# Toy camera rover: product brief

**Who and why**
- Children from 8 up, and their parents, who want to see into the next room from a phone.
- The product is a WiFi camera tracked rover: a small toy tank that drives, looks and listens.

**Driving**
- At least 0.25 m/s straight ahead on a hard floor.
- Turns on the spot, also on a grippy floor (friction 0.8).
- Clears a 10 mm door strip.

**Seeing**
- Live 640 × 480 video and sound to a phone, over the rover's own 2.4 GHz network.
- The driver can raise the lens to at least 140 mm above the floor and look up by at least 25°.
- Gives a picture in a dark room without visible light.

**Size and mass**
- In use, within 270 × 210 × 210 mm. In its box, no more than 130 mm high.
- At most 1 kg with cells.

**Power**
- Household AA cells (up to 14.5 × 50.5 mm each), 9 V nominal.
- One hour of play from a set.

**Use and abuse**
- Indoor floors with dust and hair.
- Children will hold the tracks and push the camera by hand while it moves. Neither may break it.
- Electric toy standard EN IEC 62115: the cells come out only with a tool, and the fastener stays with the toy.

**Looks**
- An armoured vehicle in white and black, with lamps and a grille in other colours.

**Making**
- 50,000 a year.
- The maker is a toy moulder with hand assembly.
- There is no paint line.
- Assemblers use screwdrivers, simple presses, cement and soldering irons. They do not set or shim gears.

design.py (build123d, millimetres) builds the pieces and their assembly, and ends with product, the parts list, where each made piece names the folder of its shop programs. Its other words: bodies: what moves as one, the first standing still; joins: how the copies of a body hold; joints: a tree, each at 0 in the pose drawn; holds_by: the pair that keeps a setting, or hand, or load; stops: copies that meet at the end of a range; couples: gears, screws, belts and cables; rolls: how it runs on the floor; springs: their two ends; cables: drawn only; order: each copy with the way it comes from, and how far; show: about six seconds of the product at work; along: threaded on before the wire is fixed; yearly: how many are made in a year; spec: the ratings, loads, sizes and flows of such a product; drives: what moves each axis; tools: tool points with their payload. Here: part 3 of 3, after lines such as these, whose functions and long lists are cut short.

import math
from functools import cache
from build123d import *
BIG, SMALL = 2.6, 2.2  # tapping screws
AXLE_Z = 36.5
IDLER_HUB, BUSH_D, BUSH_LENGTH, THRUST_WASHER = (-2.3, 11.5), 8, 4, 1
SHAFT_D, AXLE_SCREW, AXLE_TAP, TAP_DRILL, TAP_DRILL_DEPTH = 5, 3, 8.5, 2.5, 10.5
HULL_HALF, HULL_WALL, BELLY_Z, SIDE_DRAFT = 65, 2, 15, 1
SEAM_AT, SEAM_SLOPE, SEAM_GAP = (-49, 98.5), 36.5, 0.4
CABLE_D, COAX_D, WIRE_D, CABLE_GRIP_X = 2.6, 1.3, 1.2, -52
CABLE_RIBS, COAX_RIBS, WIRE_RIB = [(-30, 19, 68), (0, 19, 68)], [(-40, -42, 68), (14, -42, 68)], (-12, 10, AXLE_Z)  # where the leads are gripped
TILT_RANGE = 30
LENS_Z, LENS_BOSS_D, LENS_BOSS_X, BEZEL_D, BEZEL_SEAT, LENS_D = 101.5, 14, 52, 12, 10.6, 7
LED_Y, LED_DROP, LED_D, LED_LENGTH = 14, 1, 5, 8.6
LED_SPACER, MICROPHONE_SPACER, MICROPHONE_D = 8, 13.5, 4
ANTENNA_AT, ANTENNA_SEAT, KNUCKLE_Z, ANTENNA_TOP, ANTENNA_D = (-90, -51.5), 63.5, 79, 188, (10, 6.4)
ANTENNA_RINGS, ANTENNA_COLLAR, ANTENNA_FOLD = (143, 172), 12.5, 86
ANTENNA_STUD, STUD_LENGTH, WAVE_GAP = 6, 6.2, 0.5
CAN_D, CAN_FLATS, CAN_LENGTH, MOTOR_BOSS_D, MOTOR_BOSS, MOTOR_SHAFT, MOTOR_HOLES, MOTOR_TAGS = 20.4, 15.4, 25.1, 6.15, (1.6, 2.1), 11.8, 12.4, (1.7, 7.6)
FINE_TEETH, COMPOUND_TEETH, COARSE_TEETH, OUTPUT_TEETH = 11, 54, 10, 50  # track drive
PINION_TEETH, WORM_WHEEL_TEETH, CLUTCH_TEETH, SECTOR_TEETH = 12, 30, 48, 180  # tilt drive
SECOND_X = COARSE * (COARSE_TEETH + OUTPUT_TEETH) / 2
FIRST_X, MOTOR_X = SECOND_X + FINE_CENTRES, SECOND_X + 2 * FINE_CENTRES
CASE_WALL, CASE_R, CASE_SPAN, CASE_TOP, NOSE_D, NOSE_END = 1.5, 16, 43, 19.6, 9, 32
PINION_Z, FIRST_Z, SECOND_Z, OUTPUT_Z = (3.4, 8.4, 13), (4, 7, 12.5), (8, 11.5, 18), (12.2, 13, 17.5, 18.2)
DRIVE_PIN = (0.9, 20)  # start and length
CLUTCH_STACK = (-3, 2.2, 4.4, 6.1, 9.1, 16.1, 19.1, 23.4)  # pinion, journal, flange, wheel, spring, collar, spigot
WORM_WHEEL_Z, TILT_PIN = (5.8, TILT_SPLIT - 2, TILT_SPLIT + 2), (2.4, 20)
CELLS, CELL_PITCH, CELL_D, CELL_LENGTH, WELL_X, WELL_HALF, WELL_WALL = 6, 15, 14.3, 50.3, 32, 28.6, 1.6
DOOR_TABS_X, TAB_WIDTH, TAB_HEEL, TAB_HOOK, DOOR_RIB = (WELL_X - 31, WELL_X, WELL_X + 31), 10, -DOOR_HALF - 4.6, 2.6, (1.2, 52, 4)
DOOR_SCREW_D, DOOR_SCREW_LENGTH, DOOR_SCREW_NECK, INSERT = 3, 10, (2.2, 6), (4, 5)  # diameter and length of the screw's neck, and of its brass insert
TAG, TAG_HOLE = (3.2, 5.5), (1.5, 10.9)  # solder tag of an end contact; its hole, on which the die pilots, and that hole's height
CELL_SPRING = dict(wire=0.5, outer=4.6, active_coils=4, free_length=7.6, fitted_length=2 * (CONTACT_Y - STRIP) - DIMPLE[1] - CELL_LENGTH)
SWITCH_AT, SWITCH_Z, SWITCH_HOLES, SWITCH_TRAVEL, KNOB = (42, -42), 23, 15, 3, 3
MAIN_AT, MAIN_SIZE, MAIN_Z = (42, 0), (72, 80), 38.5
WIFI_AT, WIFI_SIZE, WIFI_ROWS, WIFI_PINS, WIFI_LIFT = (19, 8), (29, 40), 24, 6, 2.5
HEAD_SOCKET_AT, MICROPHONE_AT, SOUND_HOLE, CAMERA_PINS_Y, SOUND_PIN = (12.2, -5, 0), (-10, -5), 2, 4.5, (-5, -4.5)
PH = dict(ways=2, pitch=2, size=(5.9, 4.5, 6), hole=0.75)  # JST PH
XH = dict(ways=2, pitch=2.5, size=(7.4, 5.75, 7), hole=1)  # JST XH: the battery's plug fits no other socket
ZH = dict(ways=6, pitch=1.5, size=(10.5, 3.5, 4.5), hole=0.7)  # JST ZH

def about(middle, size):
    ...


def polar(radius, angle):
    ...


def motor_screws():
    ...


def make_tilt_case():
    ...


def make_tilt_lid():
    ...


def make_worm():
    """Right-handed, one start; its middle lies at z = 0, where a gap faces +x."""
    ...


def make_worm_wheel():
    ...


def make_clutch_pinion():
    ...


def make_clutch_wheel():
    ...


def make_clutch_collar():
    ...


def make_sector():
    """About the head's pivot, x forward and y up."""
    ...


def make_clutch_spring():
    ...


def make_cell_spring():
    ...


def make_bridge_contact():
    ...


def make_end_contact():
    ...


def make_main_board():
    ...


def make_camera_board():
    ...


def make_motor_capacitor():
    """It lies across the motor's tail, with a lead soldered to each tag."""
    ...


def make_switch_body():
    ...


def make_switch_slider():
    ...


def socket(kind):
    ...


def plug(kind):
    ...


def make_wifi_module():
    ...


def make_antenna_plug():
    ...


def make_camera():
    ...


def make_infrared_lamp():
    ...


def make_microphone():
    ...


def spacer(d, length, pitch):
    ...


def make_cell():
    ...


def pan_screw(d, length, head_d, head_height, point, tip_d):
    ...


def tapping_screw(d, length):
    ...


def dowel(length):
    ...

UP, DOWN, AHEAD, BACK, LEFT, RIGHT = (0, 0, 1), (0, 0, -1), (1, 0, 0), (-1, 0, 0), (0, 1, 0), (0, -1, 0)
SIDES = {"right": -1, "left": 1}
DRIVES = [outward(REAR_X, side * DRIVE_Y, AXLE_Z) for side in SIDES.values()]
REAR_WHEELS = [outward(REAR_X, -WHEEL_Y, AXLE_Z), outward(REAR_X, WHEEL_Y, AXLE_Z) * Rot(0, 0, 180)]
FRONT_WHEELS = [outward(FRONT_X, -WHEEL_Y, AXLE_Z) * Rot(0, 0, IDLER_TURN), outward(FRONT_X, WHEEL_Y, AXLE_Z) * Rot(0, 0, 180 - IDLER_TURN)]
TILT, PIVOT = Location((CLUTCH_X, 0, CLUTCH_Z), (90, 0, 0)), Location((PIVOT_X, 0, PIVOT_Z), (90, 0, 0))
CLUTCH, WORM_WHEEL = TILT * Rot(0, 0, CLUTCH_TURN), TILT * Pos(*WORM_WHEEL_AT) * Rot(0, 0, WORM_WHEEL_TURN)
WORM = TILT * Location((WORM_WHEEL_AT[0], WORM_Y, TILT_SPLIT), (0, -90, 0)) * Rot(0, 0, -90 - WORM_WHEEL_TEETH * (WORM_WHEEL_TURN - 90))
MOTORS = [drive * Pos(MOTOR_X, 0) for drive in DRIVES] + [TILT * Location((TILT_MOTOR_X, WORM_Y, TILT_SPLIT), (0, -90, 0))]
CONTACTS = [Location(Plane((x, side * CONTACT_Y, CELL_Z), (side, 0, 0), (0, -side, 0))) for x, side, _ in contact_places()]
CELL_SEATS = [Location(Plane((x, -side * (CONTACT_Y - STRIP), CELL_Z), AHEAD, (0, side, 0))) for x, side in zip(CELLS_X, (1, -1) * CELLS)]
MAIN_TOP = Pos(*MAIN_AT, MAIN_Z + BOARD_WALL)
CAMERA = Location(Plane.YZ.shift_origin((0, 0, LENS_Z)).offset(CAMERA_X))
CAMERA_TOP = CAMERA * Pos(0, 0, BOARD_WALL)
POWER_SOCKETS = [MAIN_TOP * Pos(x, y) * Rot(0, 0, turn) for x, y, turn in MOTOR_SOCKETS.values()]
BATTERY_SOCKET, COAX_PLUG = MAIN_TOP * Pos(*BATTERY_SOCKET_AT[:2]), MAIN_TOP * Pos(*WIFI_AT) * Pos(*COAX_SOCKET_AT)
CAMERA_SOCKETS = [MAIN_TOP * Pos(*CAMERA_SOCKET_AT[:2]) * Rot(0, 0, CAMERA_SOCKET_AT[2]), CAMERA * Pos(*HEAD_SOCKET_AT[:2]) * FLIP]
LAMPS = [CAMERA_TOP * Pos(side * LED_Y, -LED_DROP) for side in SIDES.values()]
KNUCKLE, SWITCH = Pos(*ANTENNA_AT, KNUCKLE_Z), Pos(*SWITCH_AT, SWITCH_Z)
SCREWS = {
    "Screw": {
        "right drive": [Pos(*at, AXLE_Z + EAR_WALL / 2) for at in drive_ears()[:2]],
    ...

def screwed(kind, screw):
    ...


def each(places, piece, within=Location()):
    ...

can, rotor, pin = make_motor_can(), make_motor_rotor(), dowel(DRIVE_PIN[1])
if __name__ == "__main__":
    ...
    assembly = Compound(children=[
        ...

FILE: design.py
        *each([drive * Pos(*at, CASE_WALL) for drive in DRIVES for at in motor_screws()], pan_screw(2, 4, 4, 1.6, 0.24, 1.5)),  # Motor screw
        TILT * make_tilt_case(),  # Tilt case-1
        TILT * make_tilt_lid(),  # Tilt lid-1
        MOTORS[2] * can,  # Tilt motor-1
        MOTORS[2] * rotor,  # Tilt rotor-1
        *each(MOTORS, make_motor_capacitor()),  # Motor capacitor
        WORM * make_worm(),  # Worm-1
        WORM_WHEEL * make_worm_wheel(),  # Worm wheel-1
        WORM_WHEEL * Pos(0, 0, TILT_PIN[0]) * dowel(TILT_PIN[1]),  # Tilt pin-1
        CLUTCH * make_clutch_pinion(),  # Clutch pinion-1
        CLUTCH * make_clutch_wheel(),  # Clutch wheel-1
        CLUTCH * Pos(0, 0, CLUTCH_STACK[4]) * make_clutch_spring(),  # Clutch spring-1
        CLUTCH * make_clutch_collar(),  # Clutch collar-1
        PIVOT * make_sector(),  # Sector-1
        *each(CONTACTS[1:-1], make_bridge_contact()),  # Bridge contact
        *each([CONTACTS[0], CONTACTS[-1]], make_end_contact()),  # End contact
        *each(CELL_SEATS, make_cell_spring()),  # Cell spring
        *each(CELL_SEATS, make_cell(), Pos(0, 0, CELL_SPRING["fitted_length"])),  # Cell
        SWITCH * make_switch_body(),  # Switch-1
        SWITCH * Pos(SWITCH_TRAVEL / 2, 0) * make_switch_slider(),  # Switch slider-1
        Pos(*MAIN_AT, MAIN_Z) * make_main_board(),  # Main board-1
        MAIN_TOP * Pos(*WIFI_AT) * make_wifi_module(),  # WiFi module-1
        COAX_PLUG * make_antenna_plug(),  # Antenna plug-1
        BATTERY_SOCKET * socket(XH),  # Battery socket-1
        BATTERY_SOCKET * plug(XH),  # Battery plug-1
        *each(POWER_SOCKETS, socket(PH)),  # Power socket
        *each(POWER_SOCKETS, plug(PH)),  # Power plug
        *each(CAMERA_SOCKETS, socket(ZH)),  # Camera socket
        *each(CAMERA_SOCKETS, plug(ZH)),  # Camera plug
        CAMERA * make_camera_board(),  # Camera board-1
        CAMERA_TOP * make_camera(),  # Camera-1
        *each(LAMPS, make_infrared_lamp()),  # Infrared lamp
        *each(LAMPS, spacer(LED_D, LED_SPACER, 2.54)),  # Lamp spacer
        CAMERA_TOP * Pos(*MICROPHONE_AT) * make_microphone(),  # Microphone-1
        CAMERA_TOP * Pos(*MICROPHONE_AT) * spacer(MICROPHONE_D, MICROPHONE_SPACER, 2),  # Microphone spacer-1
        *screwed("Screw", tapping_screw(BIG, 8)),  # Screw
        *screwed("Long screw", tapping_screw(BIG, 10)),  # Long screw
        *screwed("Small screw", tapping_screw(SMALL, 6.5)),  # Small screw
    ])


def point(frame, x=0, y=0, z=0):
    return [round(v, 3) for v in (frame * Pos(x, y, z)).position]


def copies(name, count, first=1):
    return [f"{name}-{k}" for k in range(first, first + count)]


def screws(job):
    for kind, jobs in SCREWS.items():
        if job in jobs:
            return copies(kind, len(jobs[job]), 1 + sum(len(jobs[other]) for other in list(jobs)[:list(jobs).index(job)]))


def made(name, material, finish):
    return {name: {"folder": name.lower().replace(" ", "_"), "material": material, "finish": finish}}


def bought(name, what, finish, grams, material, **more):
    return {name: {"bought": what, "finish": finish, "grams": grams, "material": material, **more}}


def put(names, way=None, travel=25, **more):
    return {"put": [names] if isinstance(names, str) else names, **({"from": way, "travel": travel} if way else {}), **more}


def hinge(name, at, axis, **more):
    return {"name": name, "type": "hinge", "on": "hull", "moves": name, "at": at, "axis": axis, **more}


def meshes(follows, drive, ratio, *between):
    return {"follows": follows, "drive": drive, "ratio": ratio, "between": list(between)}


def lead(finish, *stations, d=WIRE_D, body="hull"):
    return {"d": d, "finish": finish, "through": [[body, *station] if len(station) == 2 else list(station) for station in stations]}


def plug_mouth(place, pole, kind=PH):
    return point(place, pole * kind["pitch"] / 2, 0, kind["size"][2] + 2)


def motor_tag(number, pole):
    return point(MOTORS[number], pole * MOTOR_TAGS[0], pole * MOTOR_TAGS[1], -CAN_LENGTH - 3.4)


def motor_leads(number, side):
    for pole, finish in ((1, "red plastic"), (-1, "black plastic")):
        tag, mouth = motor_tag(number, pole), plug_mouth(POWER_SOCKETS[number], -pole)
        x, y, z = WIRE_RIB[0], side * WIRE_RIB[1], WIRE_RIB[2] + math.copysign(WIRE_D / 2, tag[2] - AXLE_Z)
        yield lead(finish, (tag, AHEAD), ([x, y, z], AHEAD), ([-2, side * 19, z + 4], (0.3, side, 0.7)), ([0, mouth[1], z + 13], (0.2, 0, 1)),
                   ([mouth[0] - 5, mouth[1], mouth[2] + 7], AHEAD), (mouth, DOWN))


def drive_steps(k, side):
    """The output gear is pressed on its shaft in the open, through the lid; that set then closes the case."""
    out, inside = (0, side, 0), (0, -side, 0)
    return [{"group": f"output {k}", "steps": [put(f"Gear lid-{k}"), put(f"Drive shaft-{k}", out, 45), put(f"Output gear-{k}", inside)]},
            {"group": f"drive {k}", "steps": [
                put(f"Gear case-{k}"), put([f"Drive motor-{k}", f"Drive rotor-{k}"], inside), put(f"Motor capacitor-{k}", inside), put(copies("Motor screw", 2, 2 * k - 1), out),
                put(f"Motor pinion-{k}", out), put(copies("Gear pin", 2, 2 * k - 1), out), put(f"First gear-{k}", out), put(f"Second gear-{k}", out), put(f"@output {k}", out),
                put(screws(f"{list(SIDES)[k - 1]} lid"), out)]}]


def wheel_steps(k, drum, side, bushes=()):
    pressed = [put(name, (0, way * side, 0)) for name, way in zip(bushes, (-1, 1))]
    return [{"group": f"wheel {k}", "steps": [put(drum), *pressed, put(f"Wheel face-{k}", (0, side, 0)), put(screws(f"wheel {k}"), (0, -side, 0))]},
            put(f"@wheel {k}", (0, side, 0), 35), put(f"Hub washer-{k}", (0, side, 0)), put(f"Hub screw-{k}", (0, side, 0))]


WHITE, BLACK, SILVER, SMOKED, GEAR = "#f4f3f7 plastic", "#101012 plastic", "#b4b6b8 plastic", "#4d423c plastic", "#ece9dc plastic"
DRIVE_MOTOR, TILT_MOTOR = "130 motor 6 V 11500 rpm 0.8 A stall, knurled shaft", "130 motor 6 V 4800 rpm 0.46 A stall, knurled shaft"
ANTENNA, SLIDE_SWITCH = "2.4 GHz dipole antenna with friction hinge, brass stud and coaxial lead", "slide switch 30 V 3 A with detent"
MOTOR_THREADS = [{"male": False, "d": 2, "pitch": 0.4, "from": [0, y, 0], "to": [0, y, -3.5]} for y in about(0, MOTOR_HOLES)]
SPRUNG = list(zip(copies("Cell spring", CELLS), ["End contact-1", *copies("Bridge contact", CELLS - 1)]))
NUMBERED = list(enumerate(SIDES.items(), 1))
SEAM_WAY = [polar(1, 180 - SEAM_SLOPE)[0], 0, polar(1, 180 - SEAM_SLOPE)[1]]

product = {
    "name": "WiFi camera tracked rover",
    "yearly": 50000,
    "pieces": {name: entry for piece in [
        *[made(name, "ABS", WHITE) for name in ("Lower hull", "Upper hull", "Battery door", "Surround", "Tail cap", "Head cap", "Lens bezel")],
        *[made(name, "ABS", BLACK) for name in ("Pod", "Tail shell", "Head shell", "Head floor", "Pivot clamp", "Wheel face", "Drive wheel", "Idler wheel")],
        *[made(name, "PA6", BLACK) for name in ("Gear case", "Gear lid", "Tilt case", "Tilt lid")],
        *[made(name, "SAN", SMOKED) for name in ("Left headlamp", "Right headlamp", "Left tail lamp", "Right tail lamp")],
        *[made(name, "ABS", SILVER) for name in ("Left fog lamp", "Right fog lamp", "Grille")],
        *[made(name, "acetal (POM)", GEAR) for name in ("Motor pinion", "First gear", "Second gear", "Output gear", "Worm", "Worm wheel", "Clutch pinion", "Clutch wheel",
                                                        "Clutch collar", "Sector")],
        made("Track", "rubber NR", "black rubber"),
        made("Drive shaft", "cold-heading steel C10C", "zinc steel"),
        made("Idler axle", "free-cutting steel 11SMnPb30", "zinc steel"),
        *[made(name, "brass C260", "nickel") for name in ("Bridge contact", "End contact")],
        made("Cell spring", "spring steel", "nickel"),
        made("Clutch spring", "spring steel", "steel"),
        *[made(name, "FR4", "green") for name in ("Main board", "Camera board")],
        bought("Drive motor", DRIVE_MOTOR, "zinc steel", 17, "steel", threads=MOTOR_THREADS),
        bought("Drive rotor", DRIVE_MOTOR, "steel", 1, "steel"),
        bought("Tilt motor", TILT_MOTOR, "zinc steel", 17, "steel"),
        bought("Tilt rotor", TILT_MOTOR, "steel", 1, "steel"),
        bought("Antenna base", ANTENNA, BLACK, 2.5, "PC", threads=[{"male": True, "d": ANTENNA_STUD, "pitch": 1, "from": [0, 0, ANTENNA_SEAT - KNUCKLE_Z], "to": [0, 0, ANTENNA_SEAT - KNUCKLE_Z - STUD_LENGTH]}]),
        bought("Antenna whip", ANTENNA, BLACK, 6, "TPE"),
        bought("Switch", SLIDE_SWITCH, "zinc steel", 1.2, "steel"),
        bought("Switch slider", SLIDE_SWITCH, BLACK, 0.2, "PA6"),
        bought("WiFi module", "WiFi module 2.4 GHz with USB host and U.FL socket, 5 V 1.2 W", "#1d4f9c plastic", 7, "FR4"),
        bought("Antenna plug", "U.FL plug for 1.32 coaxial lead", "brass", 0.1, "brass"),
        bought("Camera", "USB camera module 640 x 480 with M7 lens without infrared filter, microphone preamplifier and USB audio, 5 V 0.5 W", BLACK, 2, "PC"),
        bought("Motor capacitor", "ceramic disc capacitor 100 nF 50 V", "#c8872d plastic", 0.1, "ceramic"),
        bought("Lamp spacer", f"nylon spacer post {LED_D} x {LED_SPACER}, two holes", BLACK, 0.15, "PA6"),
        bought("Microphone spacer", f"nylon spacer post {MICROPHONE_D} x {MICROPHONE_SPACER}, two holes", BLACK, 0.15, "PA6"),
        bought("Door screw", "captive pan head screw M3 x 10 with necked shank", "zinc steel", 0.7, "steel",
               threads=[{"male": True, "d": DOOR_SCREW_D, "pitch": 0.5, "from": [0, 0, -DOOR_SCREW_NECK[1]], "to": [0, 0, -DOOR_SCREW_LENGTH]}]),
        bought("Battery socket", "JST XH socket B2B-XH-A, 3 A", GEAR, 0.3, "PA6"),
        bought("Battery plug", "JST XH plug XHP-2, 3 A", GEAR, 0.2, "PA6"),
        bought("Infrared lamp", "infrared LED 5 mm 940 nm 1.3 V 50 mA", "#30344a plastic", 0.3, "PC"),
        bought("Idler bush", f"sintered bronze bush {SHAFT_D} x {BUSH_D} x {BUSH_LENGTH}", "bronze", 0.8, "sintered bronze"),
        bought("Microphone", "electret microphone 4 x 1.5 with long leads", "aluminium", 0.2, "aluminium"),
        bought("Power socket", "JST PH socket B2B-PH-K, 2 A", GEAR, 0.2, "PA6"),
        bought("Power plug", "JST PH plug PHR-2, 2 A", GEAR, 0.1, "PA6"),
        bought("Camera socket", "JST ZH socket B6B-ZR, 1 A", GEAR, 0.2, "PA6"),
        bought("Camera plug", "JST ZH plug ZHR-6, 1 A", GEAR, 0.1, "PA6"),
        # Hub and motor screws come with a nylon locking patch, which their standard's name leaves out
        {"Cell": {"bought": "CELL AA", "grams": 23}, "Antenna nut": {"bought": "ISO4035 M6"}, "Antenna washer": {"bought": "DIN137 M6"},
         "Hub screw": {"bought": "ISO7045 M3x8"}, "Hub washer": {"bought": "ISO7089 M3"}, "Thrust washer": {"bought": "ISO7089 M5"},
         "Door insert": {"bought": "INSERT M3x5"},
         "Motor screw": {"bought": "ISO7045 M2x4"}, "Gear pin": {"bought": f"ISO2338 2x{DRIVE_PIN[1]}"}, "Tilt pin": {"bought": f"ISO2338 2x{TILT_PIN[1]}"},
         "Screw": {"bought": "TAPPING 2.6x8"}, "Long screw": {"bought": "TAPPING 2.6x10"}, "Small screw": {"bought": "TAPPING 2.2x6.5"}},
    ] for name, entry in piece.items()},
    "bodies": {
        "hull": ["Lower hull-1"],
        **{body: names for k, (name, _) in NUMBERED for body, names in {
            f"{name} track": [f"Drive wheel-{k}", f"Wheel face-{k}", f"Drive shaft-{k}", f"Output gear-{k}", f"Hub washer-{k}", f"Hub screw-{k}", *screws(f"wheel {k}")],
            f"{name} idler": [f"Idler wheel-{k}", f"Wheel face-{k + 2}", *copies("Idler bush", 2, 2 * k - 1), *screws(f"wheel {k + 2}")],
            f"{name} second gear": [f"Second gear-{k}"],
            f"{name} first gear": [f"First gear-{k}"],
            f"{name} rotor": [f"Drive rotor-{k}", f"Motor pinion-{k}"]}.items()},
        "camera tilt": ["Head floor-1", "Head shell-1", "Head cap-1", "Lens bezel-1", "Sector-1", "Camera board-1", "Camera-1", "Microphone-1", "Camera socket-2", "Camera plug-2",
                        "Microphone spacer-1", *copies("Infrared lamp", 2), *copies("Lamp spacer", 2), *screws("head"), *screws("sector")],
        "clutch": ["Clutch pinion-1", "Clutch wheel-1", "Clutch spring-1", "Clutch collar-1"],
        "worm wheel": ["Worm wheel-1"],
        "tilt rotor": ["Tilt rotor-1", "Worm-1"],
        "antenna": ["Antenna whip-1"],
        "power": ["Switch slider-1"],
    },
    "joins": [
        *[[f"{side} {kind}-1", hull, "glue"] for side in ("Left", "Right") for kind, hull in (("headlamp", "Upper hull-1"), ("tail lamp", "Upper hull-1"), ("fog lamp", "Lower hull-1"))],
        ["Grille-1", "Upper hull-1", "glue"], ["Lens bezel-1", "Head shell-1", "glue"],
        *[[f"{gear_name}-{k}", f"{shaft}-{k}", "press"] for k in (1, 2) for gear_name, shaft in (("Motor pinion", "Drive rotor"), ("Output gear", "Drive shaft"))],
        # Pins, bushes and the collar are also shut in at both ends, so they stay if the plastic creeps.
        *[[f"{inner}-{k}", f"{outer}-{(k + 1) // 2}", "press"] for inner, outer in (("Gear pin", "Gear case"), ("Idler bush", "Idler wheel")) for k in range(1, 5)],
        ["Tilt pin-1", "Tilt case-1", "press"], ["Worm-1", "Tilt rotor-1", "press"], ["Clutch collar-1", "Clutch pinion-1", "press"],
        # The contacts' barbs bite into their rails, and the door shuts them in.
        *[[name, "Lower hull-1", "press"] for name in copies("Bridge contact", CELLS - 1) + copies("End contact", 2)],
        ["Door insert-1", "Lower hull-1", "press"],
        *[[coil, plate, "solder"] for coil, plate in SPRUNG],
        *[[disc, motor, "solder"] for disc, motor in zip(copies("Motor capacitor", 3), [*copies("Drive motor", 2), "Tilt motor-1"])],
        *[[name, "Main board-1", "solder"] for name in ["WiFi module-1", "Battery socket-1", "Camera socket-1", *copies("Power socket", 3)]],
        *[[name, "Camera board-1", "solder"] for name in ["Camera-1", "Microphone-1", "Camera socket-2", *copies("Infrared lamp", 2)]],
        # The plugs hold by their own friction catches, and pull out by hand
        *[[f"{kind} plug-{k}", f"{kind} socket-{k}", "press"] for kind, count in (("Battery", 1), ("Power", 3), ("Camera", 2)) for k in range(1, count + 1)],
        ["Antenna plug-1", "WiFi module-1", "press"],
    ],
    "joints": [
        *[joint for k, (name, _) in NUMBERED for joint in (
            hinge(f"{name} track", point(REAR_WHEELS[k - 1]), LEFT),
            hinge(f"{name} idler", point(FRONT_WHEELS[k - 1]), LEFT),
            hinge(f"{name} second gear", point(DRIVES[k - 1], SECOND_X, 0, SECOND_Z[1]), LEFT),
            hinge(f"{name} first gear", point(DRIVES[k - 1], FIRST_X, 0, FIRST_Z[1]), LEFT),
            hinge(f"{name} rotor", point(MOTORS[k - 1]), LEFT))],
        hinge("camera tilt", point(PIVOT), RIGHT, range=[0, TILT_RANGE]),
        hinge("clutch", point(TILT, z=CLUTCH_STACK[2]), RIGHT),
        hinge("worm wheel", point(WORM_WHEEL, z=WORM_WHEEL_Z[1]), RIGHT),
        hinge("tilt rotor", point(MOTORS[2]), BACK),
        # The antenna's hinge gives 90 degrees; the deck ends its fold sooner.
        hinge("antenna", point(KNUCKLE), LEFT, range=[0, ANTENNA_FOLD], holds_by=["Antenna whip-1", "Antenna base-1"]),
        {"name": "power", "type": "slide", "on": "hull", "moves": "power", "at": point(SWITCH), "axis": AHEAD, "range": [-SWITCH_TRAVEL, 0], "holds_by": ["Switch slider-1", "Switch-1"]},
    ],
    "stops": [
        {"joint": "camera tilt", "at": TILT_RANGE, "between": ["Sector-1", "Tilt case-1"]},
        {"joint": "antenna", "at": 0, "between": ["Antenna whip-1", "Antenna base-1"]},
        *[{"joint": "power", "at": end, "between": ["Switch slider-1", "Switch-1"]} for end in (-SWITCH_TRAVEL, 0)],
    ],
    "couples": [
        *[couple for k, (name, _) in NUMBERED for couple in (
            {"follows": f"{name} idler", "drive": f"{name} track", "between": [f"Idler wheel-{k}", f"Drive wheel-{k}"], "belt": f"Track-{k}"},
            meshes(f"{name} second gear", f"{name} track", -OUTPUT_TEETH / COARSE_TEETH, f"Second gear-{k}", f"Output gear-{k}"),
            meshes(f"{name} first gear", f"{name} second gear", -COMPOUND_TEETH / FINE_TEETH, f"First gear-{k}", f"Second gear-{k}"),
            meshes(f"{name} rotor", f"{name} first gear", -COMPOUND_TEETH / FINE_TEETH, f"Motor pinion-{k}", f"First gear-{k}"))],
        meshes("clutch", "camera tilt", -SECTOR_TEETH / PINION_TEETH, "Clutch pinion-1", "Sector-1"),
        meshes("worm wheel", "clutch", -CLUTCH_TEETH / PINION_TEETH, "Worm wheel-1", "Clutch wheel-1"),
        meshes("tilt rotor", "worm wheel", -WORM_WHEEL_TEETH, "Worm-1", "Worm wheel-1"),
    ],
    # Tracks: 3.3 mN m at stall and 11,500 rpm through 120 to 1 at 73%. Tilt: 4,800 rpm through 1800 to 1; the clutch slips at about 0.25 N m, six times what the head's weight asks.
    "drives": [
        *[{"joint": f"{name} track", "by": [f"Drive motor-{k}", f"Drive rotor-{k}"], "rated": 0.09, "peak": 0.29, "speed": 570} for k, (name, _) in NUMBERED],
        {"joint": "camera tilt", "by": ["Tilt motor-1", "Tilt rotor-1"], "rated": 0.15, "peak": 0.25, "speed": 16},
    ],
    "tools": [{"on": "Camera-1", "at": [LENS_BOSS_X, 0, LENS_Z], "payload_kg": 0}],
    "rolls": {"along": AHEAD, "wheels": [[f"{name} {kind}", f"{wheel}-{k}"] for k, (name, _) in NUMBERED for kind, wheel in (("track", "Drive wheel"), ("idler", "Idler wheel"))]},
    "springs": [{"copy": "Clutch spring-1", "from": ["clutch", point(TILT, z=CLUTCH_STACK[4])], "to": ["clutch", point(TILT, z=CLUTCH_STACK[5])]}],

    # Rails:  9 V, 1.7 A with all motors stalled: six AA cells, slide switch, battery plug J1 (3 A), MOSFET against reversed cells, 1.5 A resettable fuse;
    #         it feeds the H-bridges, which are pulsed to 6 V.
    #         5 V, 0.5 A: step-down converter; WiFi module, camera and infrared lamps.  3.3 V, 20 mA: regulator; controller.
    # Loads:  right motor, 0.8 A stalled, plug J2, and tilt motor, 0.46 A, plug J4: the two bridges of one DRV8848.  Left motor, 0.8 A, plug J3: a second DRV8848.
    #         Each track motor has a resettable fuse of its own, which holds 0.3 A and opens on a stall; the tilt motor has its clutch. Every motor has 100 nF across its tags.
    #         Camera and its microphone (USB video and audio), to the WiFi module, and lamps (low-side switch): six-core cable, plug J5.  Antenna: coaxial lead to the WiFi module.
    # Stop:   the slide switch cuts every rail; the controller puts the H-bridges to sleep when the link drops.
    "cables": [
        *motor_leads(0, -1), *motor_leads(1, 1),
        *[lead(finish, (motor_tag(2, pole), AHEAD), ([60, -15, 67 + pole], AHEAD), ([73, -25, 67 + pole], RIGHT), ([58, -35, 69 + pole], BACK),
               ([30 - pole, -35, 63 + pole], (-1, 0, -0.7)), (plug_mouth(POWER_SOCKETS[2], -pole), DOWN))
          for pole, finish in ((1, "red plastic"), (-1, "black plastic"))],
        lead("black plastic", (point(CONTACTS[0], 0, TAG_HOLE[1]), RIGHT), ([6, -43, 41], (1, 0, 0.4)), ([33, -43, 53], (1, 0.3, 0.3)), (plug_mouth(BATTERY_SOCKET, -1, XH), DOWN)),
        lead("red plastic", (point(CONTACTS[-1], 0, TAG_HOLE[1]), RIGHT), ([60, -42, 35], BACK), (point(SWITCH, 3, 0, 8.3), (-1, 0, -0.6))),
        lead("red plastic", (point(SWITCH, 0, 0, 8.3), RIGHT), ([44, -49, 40], UP), ([48, -41.5, 55], LEFT), (plug_mouth(BATTERY_SOCKET, 1, XH), DOWN)),
        # The deck's ribs hold its two long leads off the sector and the screw posts; their slack lies in loops over the main board.
        lead("grey plastic", (point(KNUCKLE, z=ANTENNA_SEAT - KNUCKLE_Z - STUD_LENGTH + 0.1), DOWN), ([ANTENNA_AT[0], -47.5, 53.5], LEFT), ([-78, -33, 58], (1, 0, 0.2)),
             *[(list(at), AHEAD) for at in COAX_RIBS], ([62, -45, 63], AHEAD), ([78, -34, 58], LEFT), ([64, -26, 53], BACK), ([51, -18, 48], (0, 1, -0.4)),
             (point(COAX_PLUG, 0, -4, 1.6), LEFT), d=COAX_D),
        lead("grey plastic", ("camera tilt", point(CAMERA_SOCKETS[1], z=ZH["size"][2] + 2), BACK), ("camera tilt", [-14, 0, 89], (-1, 0, -0.15)), ("camera tilt", [CABLE_GRIP_X, 0, 85.6], BACK),
             ("camera tilt", [-63, 0, 80], (-0.4, 0, -1)), ([-62, 2, 68], (0.4, 0.4, -1)), ([-49, 16, 62], (1, 0.5, 0.1)), *[(list(at), AHEAD) for at in CABLE_RIBS],
             ([46, 38, 62], AHEAD), ([62, 24, 61], RIGHT), ([46, 10, 60], BACK), ([23, 10, 59], BACK),
             (point(CAMERA_SOCKETS[0], z=ZH["size"][2] + 2), DOWN), d=CABLE_D),
    ],
    "order": [
        put("Lower hull-1"), put("Door insert-1", UP), put(["Left fog lamp-1", "Right fog lamp-1"], AHEAD),
        *[step for k, (coil, plate) in enumerate(SPRUNG, 1) for step in (
            {"group": f"contact {k}", "steps": [put(plate), put(coil, LEFT if k % 2 else RIGHT)]}, put(f"@contact {k}", DOWN))],
        put("End contact-2", DOWN),
        put(["Switch-1", "Switch slider-1"], UP, 50), put(screws("switch"), UP, 50),
        *[step for k, (name, side) in NUMBERED for step in (*drive_steps(k, side), put(f"@drive {k}", UP, 50), put(screws(f"{name} drive"), UP, 40))],
        put("Idler axle-1", UP, 35), put(copies("Pod", 2), UP, 45),
        {"group": "main board", "steps": [put("Main board-1"), put(["WiFi module-1", "Battery socket-1", "Camera socket-1", *copies("Power socket", 3)], UP)]},
        put("@main board", UP, 35), put(screws("board"), UP, 35), put(["Battery plug-1", *copies("Power plug", 2)], UP),
        {"group": "camera", "steps": [put("Camera board-1"), put(["Microphone spacer-1", *copies("Lamp spacer", 2)], AHEAD), put(["Camera-1", "Microphone-1", *copies("Infrared lamp", 2)], AHEAD),
                                      put("Camera socket-2", BACK), put("Camera plug-2", BACK)]},
        # The camera board goes into the floor's slots in the open; the shell then comes down and slides back over lens and lamps.
        {"group": "head", "steps": [put("Head floor-1"), put("@camera", UP), put("Head shell-1", path=[[9, 0, 0], [0, 0, 35]]), put("Lens bezel-1", AHEAD), put("Head cap-1", UP),
                                    put(screws("head"), DOWN, 30), put("Sector-1", DOWN), put(screws("sector"), DOWN, 55)]},
        {"group": "tail", "steps": [put("Tail shell-1"), put("Tail cap-1", UP)]},
        {"group": "clutch", "steps": [put("Clutch pinion-1"), put("Clutch wheel-1", RIGHT), put("Clutch spring-1", RIGHT), put("Clutch collar-1", RIGHT)]},
        {"group": "tilt motor", "steps": [put(["Tilt motor-1", "Tilt rotor-1"]), put("Worm-1", BACK), put("Motor capacitor-3", AHEAD)]},
        {"group": "tilt drive", "steps": [put("Tilt case-1"), put("Tilt pin-1", RIGHT), put("@clutch", RIGHT), put("Worm wheel-1", RIGHT), put("@tilt motor", RIGHT), put("Tilt lid-1", RIGHT),
                                          put(screws("tilt lid"), RIGHT)]},
        {"group": "deck", "steps": [
            put("Upper hull-1"), put(["Left headlamp-1", "Right headlamp-1", "Grille-1"], AHEAD), put(["Left tail lamp-1", "Right tail lamp-1"], BACK),
            put("Surround-1", UP), put(screws("surround"), DOWN, 50),
            put(["Antenna base-1", "Antenna whip-1"], UP), put("Antenna washer-1", DOWN, 30), put("Antenna nut-1", DOWN, 30),
            put("@head", UP, 65), put(copies("Pivot clamp", 2), UP), put(screws("clamps"), UP),
            put("@tail", SEAM_WAY, 60), put(screws("tail"), DOWN, 45), put("@tilt drive", path=[[0, -5, 0], [0, 0, -50]]), put(screws("tilt drive"), DOWN, 45)]},
        # The finished deck stands on its side next to the tub, while its three leads are plugged in from above.
        put(["Antenna plug-1", "Camera plug-1", "Power plug-3"], UP),
        put("@deck", UP, 45), put(screws("hull"), DOWN, 60),
        *[put(f"Thrust washer-{k}", (0, side, 0)) for k, (_, side) in NUMBERED],
        *[step for k, (_, side) in NUMBERED for step in wheel_steps(k, f"Drive wheel-{k}", side) + wheel_steps(k + 2, f"Idler wheel-{k}", side, copies("Idler bush", 2, 2 * k - 1))],
        put(copies("Track", 2), in_place="opened"),
        put(copies("Cell", CELLS), DOWN),
        put("Battery door-1", turn={"at": [WELL_X, TAB_HEEL, BELLY_Z], "axis": BACK, "angle": 30}, path=[[0, 1.5, -0.9], [0, 0, -20]]), put("Door screw-1", DOWN),
    ],
    "show": [
        {"move": {"roll": 220}, "seconds": 1.5},
        {"move": {"camera tilt": TILT_RANGE}, "seconds": 1.9},
        {"light": True, "seconds": 0.4},
        {"move": {"roll": 0, "camera tilt": 0}, "seconds": 2},
    ],
    "spec": {"size": [240, 190, None], "grams": 760, "volts": 9, "run_hours": 1},
}
